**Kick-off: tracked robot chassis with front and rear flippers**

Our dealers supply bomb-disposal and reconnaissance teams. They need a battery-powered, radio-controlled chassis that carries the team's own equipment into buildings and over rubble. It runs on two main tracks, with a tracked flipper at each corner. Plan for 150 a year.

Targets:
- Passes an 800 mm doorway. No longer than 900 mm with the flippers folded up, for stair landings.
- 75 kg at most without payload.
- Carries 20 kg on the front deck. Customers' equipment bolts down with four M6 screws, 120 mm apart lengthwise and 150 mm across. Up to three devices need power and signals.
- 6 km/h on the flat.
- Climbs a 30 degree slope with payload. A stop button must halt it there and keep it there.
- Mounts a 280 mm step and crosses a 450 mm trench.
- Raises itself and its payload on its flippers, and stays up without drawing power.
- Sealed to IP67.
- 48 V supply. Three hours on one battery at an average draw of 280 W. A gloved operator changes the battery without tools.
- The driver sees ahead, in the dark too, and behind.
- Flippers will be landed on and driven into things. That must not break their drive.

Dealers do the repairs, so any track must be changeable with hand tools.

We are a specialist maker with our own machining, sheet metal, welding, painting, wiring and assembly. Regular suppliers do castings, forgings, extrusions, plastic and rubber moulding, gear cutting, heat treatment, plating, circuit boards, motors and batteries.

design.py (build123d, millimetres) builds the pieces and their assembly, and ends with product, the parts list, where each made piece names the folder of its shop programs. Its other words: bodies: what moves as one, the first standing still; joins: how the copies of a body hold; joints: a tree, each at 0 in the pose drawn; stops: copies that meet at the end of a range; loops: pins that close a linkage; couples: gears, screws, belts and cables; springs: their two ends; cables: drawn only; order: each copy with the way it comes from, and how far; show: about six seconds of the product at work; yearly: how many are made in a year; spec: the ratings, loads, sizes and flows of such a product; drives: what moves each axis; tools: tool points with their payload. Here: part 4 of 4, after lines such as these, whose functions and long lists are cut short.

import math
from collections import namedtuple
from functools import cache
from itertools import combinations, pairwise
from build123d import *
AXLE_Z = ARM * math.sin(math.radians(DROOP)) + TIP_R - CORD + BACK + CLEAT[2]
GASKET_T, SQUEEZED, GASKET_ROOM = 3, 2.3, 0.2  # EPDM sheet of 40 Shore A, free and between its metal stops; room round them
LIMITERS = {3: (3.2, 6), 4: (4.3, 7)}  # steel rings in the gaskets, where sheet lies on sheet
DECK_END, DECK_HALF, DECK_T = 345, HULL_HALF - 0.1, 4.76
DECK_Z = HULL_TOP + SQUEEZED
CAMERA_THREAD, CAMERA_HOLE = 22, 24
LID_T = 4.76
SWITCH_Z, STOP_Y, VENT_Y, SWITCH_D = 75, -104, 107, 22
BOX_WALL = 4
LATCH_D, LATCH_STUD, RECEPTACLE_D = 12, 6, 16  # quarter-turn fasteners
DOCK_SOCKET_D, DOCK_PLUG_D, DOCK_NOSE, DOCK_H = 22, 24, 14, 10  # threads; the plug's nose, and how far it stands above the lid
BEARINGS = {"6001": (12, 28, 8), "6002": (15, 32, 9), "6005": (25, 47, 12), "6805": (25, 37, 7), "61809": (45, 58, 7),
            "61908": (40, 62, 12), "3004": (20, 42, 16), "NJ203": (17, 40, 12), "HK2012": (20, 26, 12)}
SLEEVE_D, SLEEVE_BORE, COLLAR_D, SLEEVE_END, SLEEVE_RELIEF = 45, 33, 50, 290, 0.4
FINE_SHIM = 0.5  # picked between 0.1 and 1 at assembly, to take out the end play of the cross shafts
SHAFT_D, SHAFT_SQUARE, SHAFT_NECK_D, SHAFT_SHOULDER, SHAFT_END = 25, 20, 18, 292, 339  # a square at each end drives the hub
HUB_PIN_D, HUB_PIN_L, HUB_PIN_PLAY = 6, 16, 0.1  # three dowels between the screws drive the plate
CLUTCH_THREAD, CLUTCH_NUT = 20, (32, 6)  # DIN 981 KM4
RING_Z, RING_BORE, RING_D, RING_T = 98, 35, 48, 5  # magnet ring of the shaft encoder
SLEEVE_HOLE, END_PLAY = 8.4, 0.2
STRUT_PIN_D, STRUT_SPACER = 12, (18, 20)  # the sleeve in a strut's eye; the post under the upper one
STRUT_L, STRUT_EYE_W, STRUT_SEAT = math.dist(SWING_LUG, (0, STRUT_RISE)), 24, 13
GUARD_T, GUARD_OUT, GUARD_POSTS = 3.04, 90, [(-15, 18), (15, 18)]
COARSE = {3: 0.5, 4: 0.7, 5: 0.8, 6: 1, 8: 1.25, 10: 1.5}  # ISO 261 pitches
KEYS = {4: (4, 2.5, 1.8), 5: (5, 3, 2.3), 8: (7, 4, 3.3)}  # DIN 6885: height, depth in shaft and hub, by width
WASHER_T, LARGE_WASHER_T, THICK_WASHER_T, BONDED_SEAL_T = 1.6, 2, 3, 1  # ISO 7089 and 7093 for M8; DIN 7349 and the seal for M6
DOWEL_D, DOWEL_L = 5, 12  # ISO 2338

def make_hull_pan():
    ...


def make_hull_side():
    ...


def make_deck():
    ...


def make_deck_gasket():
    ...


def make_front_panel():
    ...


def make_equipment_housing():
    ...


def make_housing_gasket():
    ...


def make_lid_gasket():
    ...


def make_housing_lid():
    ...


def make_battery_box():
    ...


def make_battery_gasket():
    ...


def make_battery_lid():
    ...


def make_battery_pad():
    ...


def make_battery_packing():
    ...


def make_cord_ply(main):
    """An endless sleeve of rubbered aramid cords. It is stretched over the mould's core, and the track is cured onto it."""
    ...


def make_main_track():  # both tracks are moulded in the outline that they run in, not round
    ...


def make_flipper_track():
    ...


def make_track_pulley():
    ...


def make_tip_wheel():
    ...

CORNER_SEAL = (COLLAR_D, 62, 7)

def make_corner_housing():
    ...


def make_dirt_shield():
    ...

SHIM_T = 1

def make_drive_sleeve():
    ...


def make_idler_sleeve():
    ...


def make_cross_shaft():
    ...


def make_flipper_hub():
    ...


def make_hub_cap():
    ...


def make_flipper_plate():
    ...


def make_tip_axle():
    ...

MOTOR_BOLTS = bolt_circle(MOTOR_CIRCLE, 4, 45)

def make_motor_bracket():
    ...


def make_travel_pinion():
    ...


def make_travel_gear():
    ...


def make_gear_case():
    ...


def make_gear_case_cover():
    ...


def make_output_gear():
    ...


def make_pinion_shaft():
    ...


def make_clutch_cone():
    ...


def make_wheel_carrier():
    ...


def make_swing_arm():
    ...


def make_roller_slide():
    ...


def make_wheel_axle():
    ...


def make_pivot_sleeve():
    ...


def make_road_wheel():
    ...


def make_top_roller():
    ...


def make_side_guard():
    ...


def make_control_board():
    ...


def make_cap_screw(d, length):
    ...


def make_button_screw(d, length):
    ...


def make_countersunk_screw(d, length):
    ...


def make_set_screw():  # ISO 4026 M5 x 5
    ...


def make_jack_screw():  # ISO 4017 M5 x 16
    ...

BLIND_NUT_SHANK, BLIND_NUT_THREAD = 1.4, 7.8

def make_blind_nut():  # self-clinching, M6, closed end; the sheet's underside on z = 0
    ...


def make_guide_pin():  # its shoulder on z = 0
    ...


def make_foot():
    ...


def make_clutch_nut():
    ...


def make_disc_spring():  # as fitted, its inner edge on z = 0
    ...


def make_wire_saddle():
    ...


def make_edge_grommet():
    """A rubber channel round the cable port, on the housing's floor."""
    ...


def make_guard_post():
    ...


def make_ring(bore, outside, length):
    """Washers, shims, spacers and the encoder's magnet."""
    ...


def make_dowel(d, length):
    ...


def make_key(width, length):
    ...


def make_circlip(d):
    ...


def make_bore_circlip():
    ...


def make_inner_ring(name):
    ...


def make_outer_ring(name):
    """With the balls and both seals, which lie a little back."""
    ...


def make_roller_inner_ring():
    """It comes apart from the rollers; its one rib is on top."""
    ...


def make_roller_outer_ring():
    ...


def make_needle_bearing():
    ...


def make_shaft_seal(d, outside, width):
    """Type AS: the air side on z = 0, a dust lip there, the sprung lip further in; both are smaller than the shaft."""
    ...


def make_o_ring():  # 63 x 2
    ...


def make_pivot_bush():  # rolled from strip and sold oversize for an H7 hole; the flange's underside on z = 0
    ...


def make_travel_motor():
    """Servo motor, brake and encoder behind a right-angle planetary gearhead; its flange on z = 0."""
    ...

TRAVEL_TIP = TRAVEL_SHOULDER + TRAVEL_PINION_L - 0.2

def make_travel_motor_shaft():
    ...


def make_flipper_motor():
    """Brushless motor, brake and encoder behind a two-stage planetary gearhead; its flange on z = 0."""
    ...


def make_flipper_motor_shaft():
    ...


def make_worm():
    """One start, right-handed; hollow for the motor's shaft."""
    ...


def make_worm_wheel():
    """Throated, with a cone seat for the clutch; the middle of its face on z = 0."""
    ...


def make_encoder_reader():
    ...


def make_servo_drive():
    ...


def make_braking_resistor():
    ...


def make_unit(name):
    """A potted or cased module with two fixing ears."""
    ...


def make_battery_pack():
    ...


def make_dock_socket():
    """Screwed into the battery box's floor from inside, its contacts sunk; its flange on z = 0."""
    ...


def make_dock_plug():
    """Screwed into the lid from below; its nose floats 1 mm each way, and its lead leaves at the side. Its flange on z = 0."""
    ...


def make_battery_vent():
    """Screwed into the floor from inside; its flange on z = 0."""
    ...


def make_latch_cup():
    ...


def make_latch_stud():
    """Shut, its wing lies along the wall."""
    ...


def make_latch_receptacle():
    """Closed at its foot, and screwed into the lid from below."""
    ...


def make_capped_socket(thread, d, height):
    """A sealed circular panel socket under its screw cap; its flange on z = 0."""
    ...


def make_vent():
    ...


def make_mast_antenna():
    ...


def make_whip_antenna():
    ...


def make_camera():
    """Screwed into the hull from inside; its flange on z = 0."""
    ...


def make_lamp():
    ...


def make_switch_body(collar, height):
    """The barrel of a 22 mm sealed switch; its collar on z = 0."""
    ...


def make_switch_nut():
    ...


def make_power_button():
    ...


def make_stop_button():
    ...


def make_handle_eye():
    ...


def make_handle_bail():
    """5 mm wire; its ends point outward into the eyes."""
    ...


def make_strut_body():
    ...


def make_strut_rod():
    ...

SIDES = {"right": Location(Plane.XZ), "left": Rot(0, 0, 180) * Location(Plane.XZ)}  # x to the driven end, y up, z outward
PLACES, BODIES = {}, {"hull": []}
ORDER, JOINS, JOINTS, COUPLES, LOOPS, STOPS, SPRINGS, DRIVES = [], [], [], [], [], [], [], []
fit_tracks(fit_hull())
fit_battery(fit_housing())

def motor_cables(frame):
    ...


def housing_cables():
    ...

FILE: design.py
#   48 V, 53 A with all four motors at their rating, 80 A peak: pack and its 80 A fuse - blind-mate connector - 60 A fuse - contactor - both servo drives.
#     Its cables are flat twins of 2 x 6 mm2, plus and minus side by side, drawn round at their thickness
#     Each charging socket reaches the pack through a 10 A fuse and a diode of its own, so it is dead when no charger is on.
#   48 V, 3 A: the fuse's tap - power button - converter.
#   12 V, 10 A: converter - video radio with both cameras; - control board, which feeds the command radio, the
#     payload sockets, the lamps and the contactor's coil. 3.3 V, 0.1 A: made on the board for its controller.
# Each servo drive runs the travel motor and the flipper motor of its side: phases and the 48 V brake in the orange
# cable, the motor's encoder in the grey one, the cross shaft's absolute encoder in a third. CAN joins it to the board.
# From 56 V on, its chopper switches its braking resistor in: 670 W a side, where 35 degrees down at full speed return 460.
# The stop button lies in series with the contactor's coil and with both drives' enable inputs, the fourth core of the CAN leads.
# Pressed, it cuts supply, torque and brake current, so all four brakes close, while the radios stay on. The board reads its second contact.
CABLES = [*housing_cables(), *[lead for frame in SIDES.values() for lead in motor_cables(frame)]]


if __name__ == "__main__":
    hull_pan = make_hull_pan()
    hull_side = make_hull_side()
    deck = make_deck()
    deck_gasket = make_deck_gasket()
    front_panel = make_front_panel()
    equipment_housing = make_equipment_housing()
    housing_gasket = make_housing_gasket()
    lid_gasket = make_lid_gasket()
    housing_lid = make_housing_lid()
    control_board = make_control_board()
    battery_box = make_battery_box()
    battery_gasket = make_battery_gasket()
    battery_lid = make_battery_lid()
    battery_pad = make_battery_pad()
    battery_packing = make_battery_packing()
    main_track = make_main_track()
    flipper_track = make_flipper_track()
    track_pulley = make_track_pulley()
    tip_wheel = make_tip_wheel()
    corner_housing = make_corner_housing()
    dirt_shield = make_dirt_shield()
    drive_sleeve = make_drive_sleeve()
    idler_sleeve = make_idler_sleeve()
    cross_shaft = make_cross_shaft()
    flipper_hub = make_flipper_hub()
    hub_cap = make_hub_cap()
    flipper_plate = make_flipper_plate()
    tip_axle = make_tip_axle()
    motor_bracket = make_motor_bracket()
    travel_pinion = make_travel_pinion()
    travel_gear = make_travel_gear()
    gear_case = make_gear_case()
    gear_case_cover = make_gear_case_cover()
    output_gear = make_output_gear()
    pinion_shaft = make_pinion_shaft()
    clutch_cone = make_clutch_cone()
    wheel_carrier = make_wheel_carrier()
    swing_arm = make_swing_arm()
    roller_slide = make_roller_slide()
    road_wheel = make_road_wheel()
    top_roller = make_top_roller()
    side_guard = make_side_guard()
    wheel_axle = make_wheel_axle()
    pivot_sleeve = make_pivot_sleeve()
    assembly = Compound(children=[
        *[place * hull_pan for place in PLACES["Hull pan"]],  # Hull pan
        *[place * hull_side for place in PLACES["Hull side"]],  # Hull side
        *[place * deck for place in PLACES["Deck"]],  # Deck
        *[place * deck_gasket for place in PLACES["Deck gasket"]],  # Deck gasket
        *[place * front_panel for place in PLACES["Front panel"]],  # Front panel
        *[place * equipment_housing for place in PLACES["Equipment housing"]],  # Equipment housing
        *[place * housing_gasket for place in PLACES["Housing gasket"]],  # Housing gasket
        *[place * lid_gasket for place in PLACES["Lid gasket"]],  # Lid gasket
        *[place * housing_lid for place in PLACES["Housing lid"]],  # Housing lid
        *[place * control_board for place in PLACES["Control board"]],  # Control board
        *[place * battery_box for place in PLACES["Battery box"]],  # Battery box
        *[place * battery_gasket for place in PLACES["Battery gasket"]],  # Battery gasket
        *[place * battery_lid for place in PLACES["Battery lid"]],  # Battery lid
        *[place * battery_pad for place in PLACES["Battery pad"]],  # Battery pad
        *[place * battery_packing for place in PLACES["Battery packing"]],  # Battery packing
        *[place * main_track for place in PLACES["Main track"]],  # Main track
        *[place * flipper_track for place in PLACES["Flipper track"]],  # Flipper track
        *[place * track_pulley for place in PLACES["Track pulley"]],  # Track pulley
        *[place * tip_wheel for place in PLACES["Tip wheel"]],  # Tip wheel
        *[place * corner_housing for place in PLACES["Corner housing"]],  # Corner housing
        *[place * dirt_shield for place in PLACES["Dirt shield"]],  # Dirt shield
        *[place * drive_sleeve for place in PLACES["Drive sleeve"]],  # Drive sleeve
        *[place * idler_sleeve for place in PLACES["Idler sleeve"]],  # Idler sleeve
        *[place * cross_shaft for place in PLACES["Cross shaft"]],  # Cross shaft
        *[place * flipper_hub for place in PLACES["Flipper hub"]],  # Flipper hub
        *[place * hub_cap for place in PLACES["Hub cap"]],  # Hub cap
        *[place * flipper_plate for place in PLACES["Flipper plate"]],  # Flipper plate
        *[place * tip_axle for place in PLACES["Tip axle"]],  # Tip axle
        *[place * motor_bracket for place in PLACES["Motor bracket"]],  # Motor bracket
        *[place * travel_pinion for place in PLACES["Travel pinion"]],  # Travel pinion
        *[place * travel_gear for place in PLACES["Travel gear"]],  # Travel gear
        *[place * gear_case for place in PLACES["Gear case"]],  # Gear case
        *[place * gear_case_cover for place in PLACES["Gear case cover"]],  # Gear case cover
        *[place * output_gear for place in PLACES["Output gear"]],  # Output gear
        *[place * pinion_shaft for place in PLACES["Pinion shaft"]],  # Pinion shaft
        *[place * clutch_cone for place in PLACES["Clutch cone"]],  # Clutch cone
        *[place * wheel_carrier for place in PLACES["Wheel carrier"]],  # Wheel carrier
        *[place * swing_arm for place in PLACES["Swing arm"]],  # Swing arm
        *[place * roller_slide for place in PLACES["Roller slide"]],  # Roller slide
        *[place * road_wheel for place in PLACES["Road wheel"]],  # Road wheel
        *[place * top_roller for place in PLACES["Top roller"]],  # Top roller
        *[place * side_guard for place in PLACES["Side guard"]],  # Side guard
        *[place * wheel_axle for place in PLACES["Wheel axle"]],  # Wheel axle
        *[place * pivot_sleeve for place in PLACES["Pivot sleeve"]],  # Pivot sleeve
        *[place * make_cord_ply(True) for place in PLACES["Main track cords"]],  # Main track cords
        *[place * make_cord_ply(False) for place in PLACES["Flipper track cords"]],  # Flipper track cords
        *[place * make_worm() for place in PLACES["Worm"]],  # Worm
        *[place * make_worm_wheel() for place in PLACES["Worm wheel"]],  # Worm wheel
        *[place * make_disc_spring() for place in PLACES["Disc spring"]],  # Disc spring
        *[place * make_clutch_nut() for place in PLACES["Clutch nut, thread lock"]],  # Clutch nut, thread lock
        *[place * make_set_screw() for place in PLACES["Set screw, thread lock"]],  # Set screw, thread lock
        *[place * make_jack_screw() for place in PLACES["Jack screw, thread lock"]],  # Jack screw, thread lock
        *[place * make_blind_nut() for place in PLACES["Blind nut"]],  # Blind nut
        *[place * make_latch_cup() for place in PLACES["Latch cup"]],  # Latch cup
        *[place * make_latch_stud() for place in PLACES["Latch stud"]],  # Latch stud
        *[place * make_latch_receptacle() for place in PLACES["Latch receptacle"]],  # Latch receptacle
        *[place * make_guide_pin() for place in PLACES["Battery guide pin"]],  # Battery guide pin
        *[place * make_foot() for place in PLACES["Battery foot"]],  # Battery foot
        *[place * make_ring(*LIMITERS[3], SQUEEZED) for place in PLACES["Compression limiter M3"]],  # Compression limiter M3
        *[place * make_ring(*LIMITERS[4], SQUEEZED) for place in PLACES["Compression limiter M4"]],  # Compression limiter M4
        *[place * make_wire_saddle() for place in PLACES["Wire saddle"]],  # Wire saddle
        *[place * make_edge_grommet() for place in PLACES["Edge grommet"]],  # Edge grommet
        *[place * make_ring(6.7, 11, BONDED_SEAL_T) for place in PLACES["Bonded seal M6"]],  # Bonded seal M6
        *[place * make_guard_post() for place in PLACES["Guard post, thread lock"]],  # Guard post, thread lock
        *[place * make_ring(8.4, 16, WASHER_T) for place in PLACES["Washer M8"]],  # Washer M8
        *[place * make_ring(6.4, 17, THICK_WASHER_T) for place in PLACES["Thick washer M6"]],  # Thick washer M6
        *[place * make_ring(8.4, 24, LARGE_WASHER_T) for place in PLACES["Large washer M8"]],  # Large washer M8
        *[place * make_ring(5.3, 15, 1) for place in PLACES["Large washer M5"]],  # Large washer M5
        *[place * make_ring(6.4, 18, 1.6) for place in PLACES["Large washer M6"]],  # Large washer M6
        *[place * make_ring(8, 14, SHIM_T) for place in PLACES["Strut shim"]],  # Strut shim
        *[place * make_ring(SHAFT_D, 30, FINE_SHIM) for place in PLACES["Cross shaft shim"]],  # Cross shaft shim
        *[place * make_ring(SLEEVE_D, 50, SHIM_T) for place in PLACES["Sleeve shim"]],  # Sleeve shim
        *[place * make_ring(SLEEVE_HOLE, *STRUT_SPACER) for place in PLACES["Strut spacer"]],  # Strut spacer
        *[place * make_ring(8.1, STRUT_PIN_D, STRUT_EYE_W + 2 * END_PLAY) for place in PLACES["Strut sleeve"]],  # Strut sleeve
        *[place * make_dowel(HUB_PIN_D, HUB_PIN_L) for place in PLACES["Dowel 6 x 16"]],  # Dowel 6 x 16
        *[place * make_dowel(DOWEL_D, DOWEL_L) for place in PLACES["Dowel 5 x 12"]],  # Dowel 5 x 12
        *[place * make_circlip(20) for place in PLACES["Circlip 20"]],  # Circlip 20
        *[place * make_circlip(25) for place in PLACES["Circlip 25"]],  # Circlip 25
        *[place * make_circlip(45) for place in PLACES["Circlip 45"]],  # Circlip 45
        *[place * make_bore_circlip() for place in PLACES["Circlip 47"]],  # Circlip 47
        *[place * make_shaft_seal(*CORNER_SEAL) for place in PLACES["Sleeve seal"]],  # Sleeve seal
        *[place * make_shaft_seal(*BEARINGS["6805"]) for place in PLACES["Cross shaft seal"]],  # Cross shaft seal
        *[place * make_o_ring() for place in PLACES["Corner O-ring"]],  # Corner O-ring
        *[place * make_pivot_bush() for place in PLACES["Pivot bush"]],  # Pivot bush
        *[place * make_travel_motor() for place in PLACES["Travel gearmotor"]],  # Travel gearmotor
        *[place * make_travel_motor_shaft() for place in PLACES["Travel gearmotor output"]],  # Travel gearmotor output
        *[place * make_flipper_motor() for place in PLACES["Flipper gearmotor"]],  # Flipper gearmotor
        *[place * make_flipper_motor_shaft() for place in PLACES["Flipper gearmotor output"]],  # Flipper gearmotor output
        *[place * make_ring(RING_BORE, RING_D, RING_T) for place in PLACES["Encoder magnet ring"]],  # Encoder magnet ring
        *[place * make_encoder_reader() for place in PLACES["Encoder reader"]],  # Encoder reader
        *[place * make_servo_drive() for place in PLACES["Servo drive"]],  # Servo drive
        *[place * make_braking_resistor() for place in PLACES["Braking resistor"]],  # Braking resistor
        *[place * make_unit("Fuse holder") for place in PLACES["Fuse holder"]],  # Fuse holder
        *[place * make_unit("Contactor") for place in PLACES["Contactor"]],  # Contactor
        *[place * make_unit("Converter") for place in PLACES["Converter"]],  # Converter
        *[place * make_unit("Video radio") for place in PLACES["Video radio"]],  # Video radio
        *[place * make_unit("Command radio") for place in PLACES["Command radio"]],  # Command radio
        *[place * make_battery_pack() for place in PLACES["Battery pack"]],  # Battery pack
        *[place * make_dock_plug() for place in PLACES["Battery plug"]],  # Battery plug
        *[place * make_dock_socket() for place in PLACES["Battery socket"]],  # Battery socket
        *[place * make_capped_socket(16, 20, 12) for place in PLACES["Payload socket"]],  # Payload socket
        *[place * make_capped_socket(16, 24, 16) for place in PLACES["Charging socket"]],  # Charging socket
        *[place * make_capped_socket(12, 15, 18) for place in PLACES["Service socket"]],  # Service socket
        *[place * make_vent() for place in PLACES["Membrane vent"]],  # Membrane vent
        *[place * make_battery_vent() for place in PLACES["Battery vent"]],  # Battery vent
        *[place * make_mast_antenna() for place in PLACES["Video antenna"]],  # Video antenna
        *[place * make_whip_antenna() for place in PLACES["Whip antenna"]],  # Whip antenna
        *[place * make_camera() for place in PLACES["Camera"]],  # Camera
        *[place * make_lamp() for place in PLACES["Lamp"]],  # Lamp
        *[place * make_switch_body(25, 2.2) for place in PLACES["Power button body"]],  # Power button body
        *[place * make_power_button() for place in PLACES["Power button head"]],  # Power button head
        *[place * make_switch_body(26, 6) for place in PLACES["Emergency stop button body"]],  # Emergency stop button body
        *[place * make_stop_button() for place in PLACES["Emergency stop button head"]],  # Emergency stop button head
        *[place * make_switch_nut() for place in PLACES["Switch nut"]],  # Switch nut
        *[place * make_handle_eye() for place in PLACES["Handle eye"]],  # Handle eye
        *[place * make_handle_bail() for place in PLACES["Handle bail"]],  # Handle bail
        *[place * make_strut_body() for place in PLACES["Strut body"]],  # Strut body
        *[place * make_strut_rod() for place in PLACES["Strut rod"]],  # Strut rod
        *[place * make_ring(16, 22, STRUT_L - 2 * STRUT_SEAT) for place in PLACES["Strut spring"]],  # Strut spring
        *[place * make_inner_ring("6001") for place in PLACES["Bearing 6001 inner ring"]],  # Bearing 6001 inner ring
        *[place * make_outer_ring("6001") for place in PLACES["Bearing 6001 outer ring"]],  # Bearing 6001 outer ring
        *[place * make_inner_ring("6002") for place in PLACES["Bearing 6002 inner ring"]],  # Bearing 6002 inner ring
        *[place * make_outer_ring("6002") for place in PLACES["Bearing 6002 outer ring"]],  # Bearing 6002 outer ring
        *[place * make_inner_ring("61809") for place in PLACES["Bearing 61809 inner ring"]],  # Bearing 61809 inner ring
        *[place * make_outer_ring("61809") for place in PLACES["Bearing 61809 outer ring"]],  # Bearing 61809 outer ring
        *[place * make_inner_ring("61908") for place in PLACES["Bearing 61908 inner ring"]],  # Bearing 61908 inner ring
        *[place * make_outer_ring("61908") for place in PLACES["Bearing 61908 outer ring"]],  # Bearing 61908 outer ring
        *[place * make_inner_ring("6805") for place in PLACES["Bearing 6805 inner ring"]],  # Bearing 6805 inner ring
        *[place * make_outer_ring("6805") for place in PLACES["Bearing 6805 outer ring"]],  # Bearing 6805 outer ring
        *[place * make_inner_ring("6005") for place in PLACES["Bearing 6005 inner ring"]],  # Bearing 6005 inner ring
        *[place * make_outer_ring("6005") for place in PLACES["Bearing 6005 outer ring"]],  # Bearing 6005 outer ring
        *[place * make_inner_ring("3004") for place in PLACES["Bearing 3004 inner ring"]],  # Bearing 3004 inner ring
        *[place * make_outer_ring("3004") for place in PLACES["Bearing 3004 outer ring"]],  # Bearing 3004 outer ring
        *[place * make_roller_inner_ring() for place in PLACES["Roller bearing inner ring"]],  # Roller bearing inner ring
        *[place * make_roller_outer_ring() for place in PLACES["Roller bearing outer ring"]],  # Roller bearing outer ring
        *[place * make_needle_bearing() for place in PLACES["Needle bearing"]],  # Needle bearing
        *[place * make_button_screw(3, 12) for place in PLACES["Button screw M3 x 12, thread lock"]],  # Button screw M3 x 12, thread lock
        *[place * make_button_screw(3, 8) for place in PLACES["Button screw M3 x 8, thread lock"]],  # Button screw M3 x 8, thread lock
        *[place * make_button_screw(4, 10) for place in PLACES["Button screw M4 x 10, thread lock"]],  # Button screw M4 x 10, thread lock
        *[place * make_button_screw(4, 12) for place in PLACES["Button screw M4 x 12, thread lock"]],  # Button screw M4 x 12, thread lock
        *[place * make_button_screw(4, 14) for place in PLACES["Button screw M4 x 14, thread lock"]],  # Button screw M4 x 14, thread lock
        *[place * make_button_screw(4, 8) for place in PLACES["Button screw M4 x 8, thread lock"]],  # Button screw M4 x 8, thread lock
        *[place * make_button_screw(5, 10) for place in PLACES["Button screw M5 x 10, thread lock"]],  # Button screw M5 x 10, thread lock
        *[place * make_button_screw(5, 16) for place in PLACES["Button screw M5 x 16, thread lock"]],  # Button screw M5 x 16, thread lock
        *[place * make_button_screw(6, 12) for place in PLACES["Button screw M6 x 12, thread lock"]],  # Button screw M6 x 12, thread lock
        *[place * make_cap_screw(4, 16) for place in PLACES["Cap screw M4 x 16, thread lock"]],  # Cap screw M4 x 16, thread lock
        *[place * make_cap_screw(5, 12) for place in PLACES["Cap screw M5 x 12, thread lock"]],  # Cap screw M5 x 12, thread lock
        *[place * make_cap_screw(5, 25) for place in PLACES["Cap screw M5 x 25, thread lock"]],  # Cap screw M5 x 25, thread lock
        *[place * make_cap_screw(6, 20) for place in PLACES["Cap screw M6 x 20, thread lock"]],  # Cap screw M6 x 20, thread lock
        *[place * make_cap_screw(6, 30) for place in PLACES["Cap screw M6 x 30, thread lock"]],  # Cap screw M6 x 30, thread lock
        *[place * make_cap_screw(6, 40) for place in PLACES["Cap screw M6 x 40, thread lock"]],  # Cap screw M6 x 40, thread lock
        *[place * make_cap_screw(8, 30) for place in PLACES["Cap screw M8 x 30, thread lock"]],  # Cap screw M8 x 30, thread lock
        *[place * make_cap_screw(8, 40) for place in PLACES["Cap screw M8 x 40, thread lock"]],  # Cap screw M8 x 40, thread lock
        *[place * make_cap_screw(8, 55) for place in PLACES["Cap screw M8 x 55, thread lock"]],  # Cap screw M8 x 55, thread lock
        *[place * make_cap_screw(8, 70) for place in PLACES["Cap screw M8 x 70, thread lock"]],  # Cap screw M8 x 70, thread lock
        *[place * make_countersunk_screw(3, 12) for place in PLACES["Countersunk screw M3 x 12, thread lock"]],  # Countersunk screw M3 x 12, thread lock
        *[place * make_countersunk_screw(3, 16) for place in PLACES["Countersunk screw M3 x 16, thread lock"]],  # Countersunk screw M3 x 16, thread lock
        *[place * make_countersunk_screw(4, 14) for place in PLACES["Panel screw, thread lock"]],  # Panel screw, thread lock
        *[place * make_countersunk_screw(4, 14) for place in PLACES["Painted panel screw, thread lock"]],  # Painted panel screw, thread lock
        *[place * make_countersunk_screw(6, 18) for place in PLACES["Countersunk screw M6 x 18, thread lock"]],  # Countersunk screw M6 x 18, thread lock
        *[place * make_key(4, 20) for place in PLACES["Key 4 x 20"]],  # Key 4 x 20
        *[place * make_key(5, 22) for place in PLACES["Key 5 x 22"]],  # Key 5 x 22
        *[place * make_key(8, 20) for place in PLACES["Key 8 x 20"]],  # Key 8 x 20
        *[place * make_key(8, 45) for place in PLACES["Key 8 x 45"]],  # Key 8 x 45
        *[place * make_key(8, 50) for place in PLACES["Key 8 x 50"]],  # Key 8 x 50
    ])


# ================================================================ the product
BLACK, SILVER, ORANGE = "#232325 paint", "anodised aluminium", "#f26a1b paint"
RUBBER, STEEL, STAINLESS = "black rubber", "bright steel", "stainless steel"
MADE = {
    "Hull pan": ("aluminium 5052-H32", BLACK),
    "Hull side": ("aluminium 6061-T6", BLACK),
    "Deck": ("aluminium 6061-T6", BLACK),
    "Deck gasket": ("rubber EPDM", RUBBER),
    "Front panel": ("aluminium 6061-T6", ORANGE),
    "Equipment housing": ("aluminium 6061-T6", BLACK),
    "Housing gasket": ("rubber EPDM", RUBBER),
    "Lid gasket": ("rubber EPDM", RUBBER),
    "Housing lid": ("aluminium 6061-T6", BLACK),
    "Control board": ("FR4", "green plastic"),
    "Battery box": ("aluminium 6061-T6", BLACK),
    "Battery gasket": ("rubber EPDM", RUBBER),
    "Battery lid": ("aluminium 6061-T6", BLACK),
    "Battery pad": ("foam", "dark grey foam"),
    "Battery packing": ("foam", "dark grey foam"),
    "Main track": ("rubber CR", RUBBER),
    "Flipper track": ("rubber CR", RUBBER),
    "Track pulley": ("aluminium 6061-T6", "#38393b anodised aluminium"),
    "Tip wheel": ("aluminium 6061-T6", SILVER),
    "Corner housing": ("aluminium 6061-T6", SILVER),
    "Dirt shield": ("aluminium 5052-H32", "#3c3d3f anodised aluminium"),
    "Drive sleeve": ("alloy steel 42CrMo4", "nickel"),
    "Idler sleeve": ("alloy steel 42CrMo4", "nickel"),
    "Cross shaft": ("alloy steel 42CrMo4", "nickel"),
    "Flipper hub": ("aluminium 7075-T6", SILVER),
    "Hub cap": ("aluminium 6061-T6", SILVER),
    "Flipper plate": ("aluminium 6061-T6", SILVER),
    "Tip axle": ("stainless steel 303", "stainless steel"),
    "Motor bracket": ("aluminium 6061-T6", SILVER),
    "Travel pinion": ("case-hardening steel 16MnCr5", STEEL),
    "Travel gear": ("case-hardening steel 16MnCr5", STEEL),
    "Gear case": ("aluminium 6061-T6", SILVER),
    "Gear case cover": ("aluminium 6061-T6", SILVER),
    "Output gear": ("case-hardening steel 16MnCr5", STEEL),
    "Pinion shaft": ("case-hardening steel 16MnCr5", STEEL),
    "Clutch cone": ("case-hardening steel 16MnCr5", STEEL),
    "Wheel carrier": ("aluminium 6061-T6", BLACK),
    "Swing arm": ("aluminium 6061-T6", SILVER),
    "Roller slide": ("aluminium 6061-T6", SILVER),
    "Road wheel": ("aluminium 6061-T6", SILVER),
    "Top roller": ("aluminium 6061-T6", SILVER),
    "Side guard": ("aluminium 5052-H32", ORANGE),
    "Wheel axle": ("alloy steel 42CrMo4", "nickel"),
    "Pivot sleeve": ("alloy steel 42CrMo4", "nickel"),
}


def thread(d, start, end, pitch=None, male=True, x=0, y=0):
    return {"male": male, "d": d, "pitch": pitch or COARSE[d], "from": [x, y, start], "to": [x, y, end]}


def unit(name, material, finish, grams=None, *threads):
    return {"bought": name, "material": material, "finish": finish, **({"grams": grams} if grams else {}), **({"threads": list(threads)} if threads else {})}


def standard_parts():
    """Screws, keys and bearings, by the sizes in their names."""
    parts, norms = {}, {"Cap": "ISO4762", "Button": "ISO7380", "Countersunk": "ISO10642"}
    for name in PLACES:
        kind, *words = name.replace(",", "").split()
        if kind in norms:
            parts[name] = {"bought": f"{norms[kind]} {words[1]}x{words[3]}", "finish": "black zinc flake" if kind == "Countersunk" else STAINLESS}
        elif kind == "Key":
            parts[name] = unit(f"parallel key DIN6885 A {words[0]} x {KEYS[int(words[0])][0]} x {words[2]}, steel C45", "steel C45", STEEL)
        elif kind == "Bearing" and words[0].startswith("6") and len(words[0]) == 4:
            parts[name] = unit("sealed ball bearing {}-2RS, {} x {} x {}".format(words[0], *BEARINGS[words[0]]), "bearing steel", "ground steel")
        elif kind == "Bearing":
            sort = "double row angular contact ball bearing" if words[0].startswith("3") else "sealed thin section ball bearing, clearance C3,"
            parts[name] = unit("{} {}, {} x {} x {}".format(sort, words[0], *BEARINGS[words[0]]), "bearing steel", "ground steel", BEARING_GRAMS[words[0]] / 2)
    return parts


BEARING_GRAMS = {"61809": 40, "61908": 112, "3004": 90}

TRAVEL_UNIT = "right-angle planetary gearmotor, 18 N m and 430 rpm at its output, brushless servo 48 V 900 W, spring brake 25 N m at the output, encoder"  # 10:1
FLIPPER_UNIT = "planetary gearmotor, 9 N m lasting, 18 N m peak and 240 rpm at its output, brushless servo 48 V 250 W, spring brake 15 N m at the output, encoder"  # 25:1
LATCH = "quarter-turn fastener with wing head, stud 6, sprung in a press-in cup 12, holds 2 kN"
ENCODER = "absolute magnetic ring encoder 35 x 48, 14 bit, 5 V"
STRUT = "coil-over oil damper, 72 mm between eyes, 12 mm stroke, spring 23 N/mm with 140 N preload"
HANDLE = "folding drop handle, 90 mm centres"
POWER_BUTTON = "panel push button 22 mm, latching, flush, IP67, 60 V 10 A"
STOP_BUTTON = "emergency stop button 22 mm, 32 mm head, twist release, 2 NC, IP67"
BOUGHT = {
    **standard_parts(),
    "Jack screw, thread lock": {"bought": "ISO4017 M5x16", "finish": STAINLESS},
    "Set screw, thread lock": {"bought": "ISO4026 M5x5"},
    "Panel screw, thread lock": {"bought": "ISO10642 M4x14", "finish": STAINLESS},
    "Painted panel screw, thread lock": {"bought": "ISO10642 M4x14", "finish": ORANGE},
    "Main track cords": unit("endless aramid cord ply, rubbered, 1709 +-0.8 x 76 x 2, breaks at 38 kN", "aramid fabric", RUBBER, 325),
    "Flipper track cords": unit("endless aramid cord ply, rubbered, 930 +-0.6 x 68 x 2, breaks at 34 kN", "aramid fabric", RUBBER, 158),
    "Worm": unit("worm, module 2.5, one start, for 50 mm centres, hardened and ground, bore 12", "case-hardening steel 16MnCr5", "ground steel"),
    "Worm wheel": unit("throated worm wheel, module 2.5, 28 teeth, for 50 mm centres, centrifugally cast CuSn12Ni, with a torque limiter's cone seat", "phosphor bronze", "bronze"),
    "Disc spring": unit("disc spring DIN 2093 A 40, 40 x 20.4 x 2.25, free height 3.15", "spring steel", "blackened spring steel"),
    "Clutch nut, thread lock": unit("slotted lock nut DIN 981 KM4, M20 x 1", "steel C45", STEEL, None, thread(CLUTCH_THREAD, 0, CLUTCH_NUT[1], 1, False)),
    "Roller bearing inner ring": unit("inner ring of a cylindrical roller bearing NJ203 E, separable", "bearing steel", "ground steel", 17),
    "Roller bearing outer ring": unit("outer ring and rollers of a cylindrical roller bearing NJ203 E, separable", "bearing steel", "ground steel", 53),
    "Needle bearing": unit("drawn cup needle bearing HK2012, 20 x 26 x 12", "bearing steel", "ground steel", 14),
    "Blind nut": unit("self-clinching blind nut M6, closed end, for an 8.7 hole", "stainless steel 303", STAINLESS, None,
                      thread(6, BLIND_NUT_SHANK, BLIND_NUT_SHANK - BLIND_NUT_THREAD, male=False)),
    "Latch cup": unit(LATCH, "stainless steel 303", "blackened steel"),
    "Latch stud": unit(LATCH, "stainless steel 303", "blackened steel"),
    "Latch receptacle": unit("sealed receptacle for a quarter-turn stud 6, M16 x 1", "stainless steel 303", STAINLESS, None, thread(RECEPTACLE_D, -LID_T, 0, 1)),
    "Battery foot": {"bought": "FOOT 12x3"},
    **{f"Compression limiter M{size}": unit(f"compression limiter {bore} x {outside} x {SQUEEZED}", "stainless steel 303", STAINLESS) for size, (bore, outside) in LIMITERS.items()},
    "Wire saddle": unit("nylon wire saddle 40 x 16, stud M4 x 6", "PA6", "black plastic", None, thread(4, 0, -6)),
    "Edge grommet": unit("edge grommet strip for 3 mm sheet, EPDM, cut to length", "rubber EPDM", RUBBER),
    "Bonded seal M6": unit("bonded seal M6, 6.7 x 11 x 1, nitrile, 400 bar", "stainless steel 304", STAINLESS),
    "Guard post, thread lock": unit("hexagon standoff M6 x 90 + 8, male-female, 10 across flats", "stainless steel 303", STAINLESS, None,
                       thread(6, 0, -8), thread(6, GUARD_OUT, GUARD_OUT - 14, male=False)),
    "Washer M8": {"bought": "ISO7089 M8", "finish": STAINLESS},
    "Thick washer M6": unit("thick washer DIN 7349 M6, 17 x 3", "stainless steel 304", STAINLESS),
    "Large washer M5": unit("large washer ISO7093 M5, 15 x 1", "stainless steel 304", STAINLESS),
    "Large washer M6": unit("large washer ISO7093 M6, 18 x 1.6", "stainless steel 304", STAINLESS),
    "Large washer M8": unit("large washer ISO7093 M8, 24 x 2", "stainless steel 304", STAINLESS),
    "Strut shim": unit("shim ring 8 x 14 x 1, DIN 988", "stainless steel 304", STAINLESS),
    "Cross shaft shim": unit("shim ring 25 x 30 x 0.5", "steel", STEEL),
    "Sleeve shim": unit("shim ring 45 x 50 x 1", "steel", STEEL),
    "Strut spacer": unit("round spacer M8 x 20, bore 8.4, outside 18", "stainless steel 303", STAINLESS),
    "Strut sleeve": unit("mounting sleeve for a damper's eye, bore 8.1, outside 12, 24.4 long", "stainless steel 303", STAINLESS),
    "Dowel 6 x 16": {"bought": "ISO2338 6x16", "finish": STAINLESS},
    "Dowel 5 x 12": {"bought": "ISO2338 5x12"},
    "Battery guide pin": unit("tapered locating pin 8 x 20, shank 6", "stainless steel 303", "blackened steel"),
    "Circlip 20": {**unit("shaft circlip DIN 471 20 x 1.2, groove 19 x 1.3", "spring steel", "blackened spring steel"), "flexible": True},
    "Circlip 25": {**unit("shaft circlip DIN 471 25 x 1.2, groove 23.9 x 1.3", "spring steel", "blackened spring steel"), "flexible": True},
    "Circlip 45": {**unit("shaft circlip DIN 471 45 x 1.75, groove 42.5 x 1.85", "stainless spring steel", STAINLESS), "flexible": True},
    "Circlip 47": {**unit("bore circlip DIN 472 47 x 1.75, groove 49.5 x 1.85", "spring steel", "blackened spring steel"), "flexible": True},
    "Sleeve seal": unit("rotary shaft seal 50 x 62 x 7, type AS, nbr", "rubber", RUBBER, 14),
    "Cross shaft seal": unit("rotary shaft seal 25 x 37 x 7, type AS, nbr", "rubber", RUBBER, 9),
    "Corner O-ring": {"bought": "ORING 63x2"},
    "Pivot bush": unit("flanged composite bush 16 x 18 x 12, flange 24", "mild steel strip with sintered bronze and PTFE lining", "tin-plated steel", 6.29),
    "Travel gearmotor": unit(TRAVEL_UNIT, "aluminium and steel", "black paint", 3300, *[thread(5, 0, -11, male=False, x=x, y=y) for x, y in MOTOR_BOLTS]),
    "Travel gearmotor output": unit(TRAVEL_UNIT, "steel", STEEL, 60, thread(5, TRAVEL_TIP, TRAVEL_TIP - 12, male=False)),
    "Flipper gearmotor": unit(FLIPPER_UNIT, "aluminium and steel", "black paint", 1500),
    "Flipper gearmotor output": unit(FLIPPER_UNIT, "steel", STEEL, 35),
    "Encoder magnet ring": unit(ENCODER + ", magnet ring", "steel", "dark grey plastic", 22),
    "Encoder reader": unit(ENCODER + ", read head", "PA6", "black plastic", 5),
    "Servo drive": unit("two-axis brushless servo drive 48 V, 25 A lasting and 45 A peak an axis, brake outputs, braking chopper, safe torque off input 12 V, precharge, CAN",
                        "aluminium", "#2d4f7c paint", 400),
    "Braking resistor": unit("aluminium-clad braking resistor 4.7 ohm 200 W, 1 kW for 10 s", "aluminium", "aluminium", 250),
    "Fuse holder": unit("bolt-down fuse 58 V 60 A in its holder, with a fused 10 A tap", "PA6", "black plastic", 50),
    "Contactor": unit("sealed DC contactor 100 A 60 V, coil 12 V 4 W", "PA6", "black plastic", 160),
    "Converter": unit("potted DC/DC converter 48 V to 12 V 10 A", "aluminium", "aluminium", 190),
    "Video radio": unit("two-antenna video radio module 12 V 8 W, two camera inputs", "aluminium", "aluminium", 200),
    "Command radio": unit("command radio module 12 V 2 W, serial", "aluminium", "aluminium", 60),
    "Battery pack": unit("lithium-ion NMC battery pack 48 V 20 Ah with protection board, thermistor, 80 A fuse and two charge ports, each with a 10 A fuse and a diode",
                         "cells in a sleeve", "blue plastic", 4400),
    "Battery plug": unit("floating blind-mate power plug 2 poles 80 A, IP67, M24 x 1", "PA6", "black plastic", 30, thread(DOCK_PLUG_D, 0, LID_T, 1)),
    "Battery socket": unit("finger-safe blind-mate power socket 2 poles 80 A, IP67, M22 x 1", "PA6", "black plastic", 20, thread(DOCK_SOCKET_D, 0, -BOX_WALL, 1)),
    # sockets, vent, antennas and cameras seal on rings of their own under their flanges, which are not drawn
    "Payload socket": unit("circular panel socket 7 pins 5 A with cap, IP67, M16 x 1", "PA6", "black plastic", 14, thread(16, 0, -10, 1)),
    "Charging socket": unit("circular panel socket 2 pins 10 A with cap, IP67, M16 x 1", "PA6", "black plastic", 18, thread(16, 0, -10, 1)),
    "Service socket": unit("circular panel socket 4 pins 2 A with cap, IP67, M12 x 1", "brass, black chromed", "blackened steel", 14, thread(12, 0, -10, 1)),
    "Membrane vent": unit("membrane vent M12 x 1, IP67", "PA6", "black plastic", 3, thread(12, 0, -7, 1)),
    "Battery vent": unit("membrane vent for batteries M16 x 1, IP67, bursts at 0.3 bar", "PA6", "black plastic", 4, thread(16, 0, -BOX_WALL, 1)),
    "Video antenna": unit("glass-fibre omni antenna 360 mm, sealed stud M16 x 1", "glass fibre", "black plastic", 110, thread(16, 0, -10, 1)),
    "Whip antenna": unit("steel whip antenna 430 mm, sealed stud M8 x 1", "stainless spring steel", "#4a4a4c paint", 45, thread(8, 0, -10, 1)),
    "Camera": unit("sealed video camera 12 V 1 W, barrel M22 x 1", "aluminium", "black plastic", 25, thread(CAMERA_THREAD, 0, 6, 1)),
    "Lamp": {**unit("sealed twin LED lamp 12 V 3 W, with a plug in its stem", "aluminium", "#55575a paint", 18), "inside": "chrome"},
    "Power button body": unit(POWER_BUTTON, "stainless steel 304", STAINLESS, 29, thread(SWITCH_D, 0, -14, 1)),
    "Power button head": unit(POWER_BUTTON, "stainless steel 304", STAINLESS, 5),
    "Emergency stop button body": unit(STOP_BUTTON, "PA6", "black plastic", 20, thread(SWITCH_D, 0, -14, 1)),
    "Emergency stop button head": unit(STOP_BUTTON, "PA6", "#e8202a plastic", 8),
    "Switch nut": unit("panel nut M22 x 1", "brass, nickel plated", "nickel", 5, thread(SWITCH_D, 0, -3, 1, False)),
    "Handle eye": unit(HANDLE, "stainless steel 304", "blackened steel", None, thread(4, 0, 4.8, male=False)),
    "Handle bail": unit(HANDLE, "stainless steel 304", "blackened steel"),
    "Strut body": unit(STRUT, "aluminium", "aluminium", 28),
    "Strut rod": unit(STRUT, "steel", "chrome", 22),
    "Strut spring": unit(STRUT, "spring steel", "chrome", 22),
}

product = {
    "name": "Double swing arm tracked robot chassis",
    "yearly": 150,
    "pieces": {**{name: {"folder": name.lower().replace(" ", "_"), "material": material, "finish": finish} for name, (material, finish) in MADE.items()}, **BOUGHT},
    "bodies": BODIES,
    "joins": JOINS,
    "joints": JOINTS,
    "stops": STOPS,
    "loops": LOOPS,
    "couples": COUPLES,
    "springs": SPRINGS,
    "drives": DRIVES,
    "tools": [{"on": "Deck-1", "at": [170, 0, AXLE_Z + DECK_Z + DECK_T], "payload_kg": 20}],
    "cables": CABLES,
    "order": ORDER,
    "show": [
        {"light": True, "move": {"right drive wheel": 360, "left drive wheel": 360}, "seconds": 1.5, "steady": True},
        {"move": {"front flippers": -105, "rear flippers": 60, "right drive wheel": 540, "left drive wheel": 540}, "seconds": 1.5},
        {"move": {"front flippers": -200, "rear flippers": 200, "right drive wheel": 900, "left drive wheel": 180}, "seconds": 2},
        {"move": {"front flippers": 0, "rear flippers": 0, "right drive wheel": 1080, "left drive wheel": 360}, "seconds": 2},
    ],
    "spec": {"size": [973, 700, None], "grams": 75000, "volts": 48, "watts": 280, "ip": 67, "run_hours": 3, "use": "vehicle, outdoor"},
}
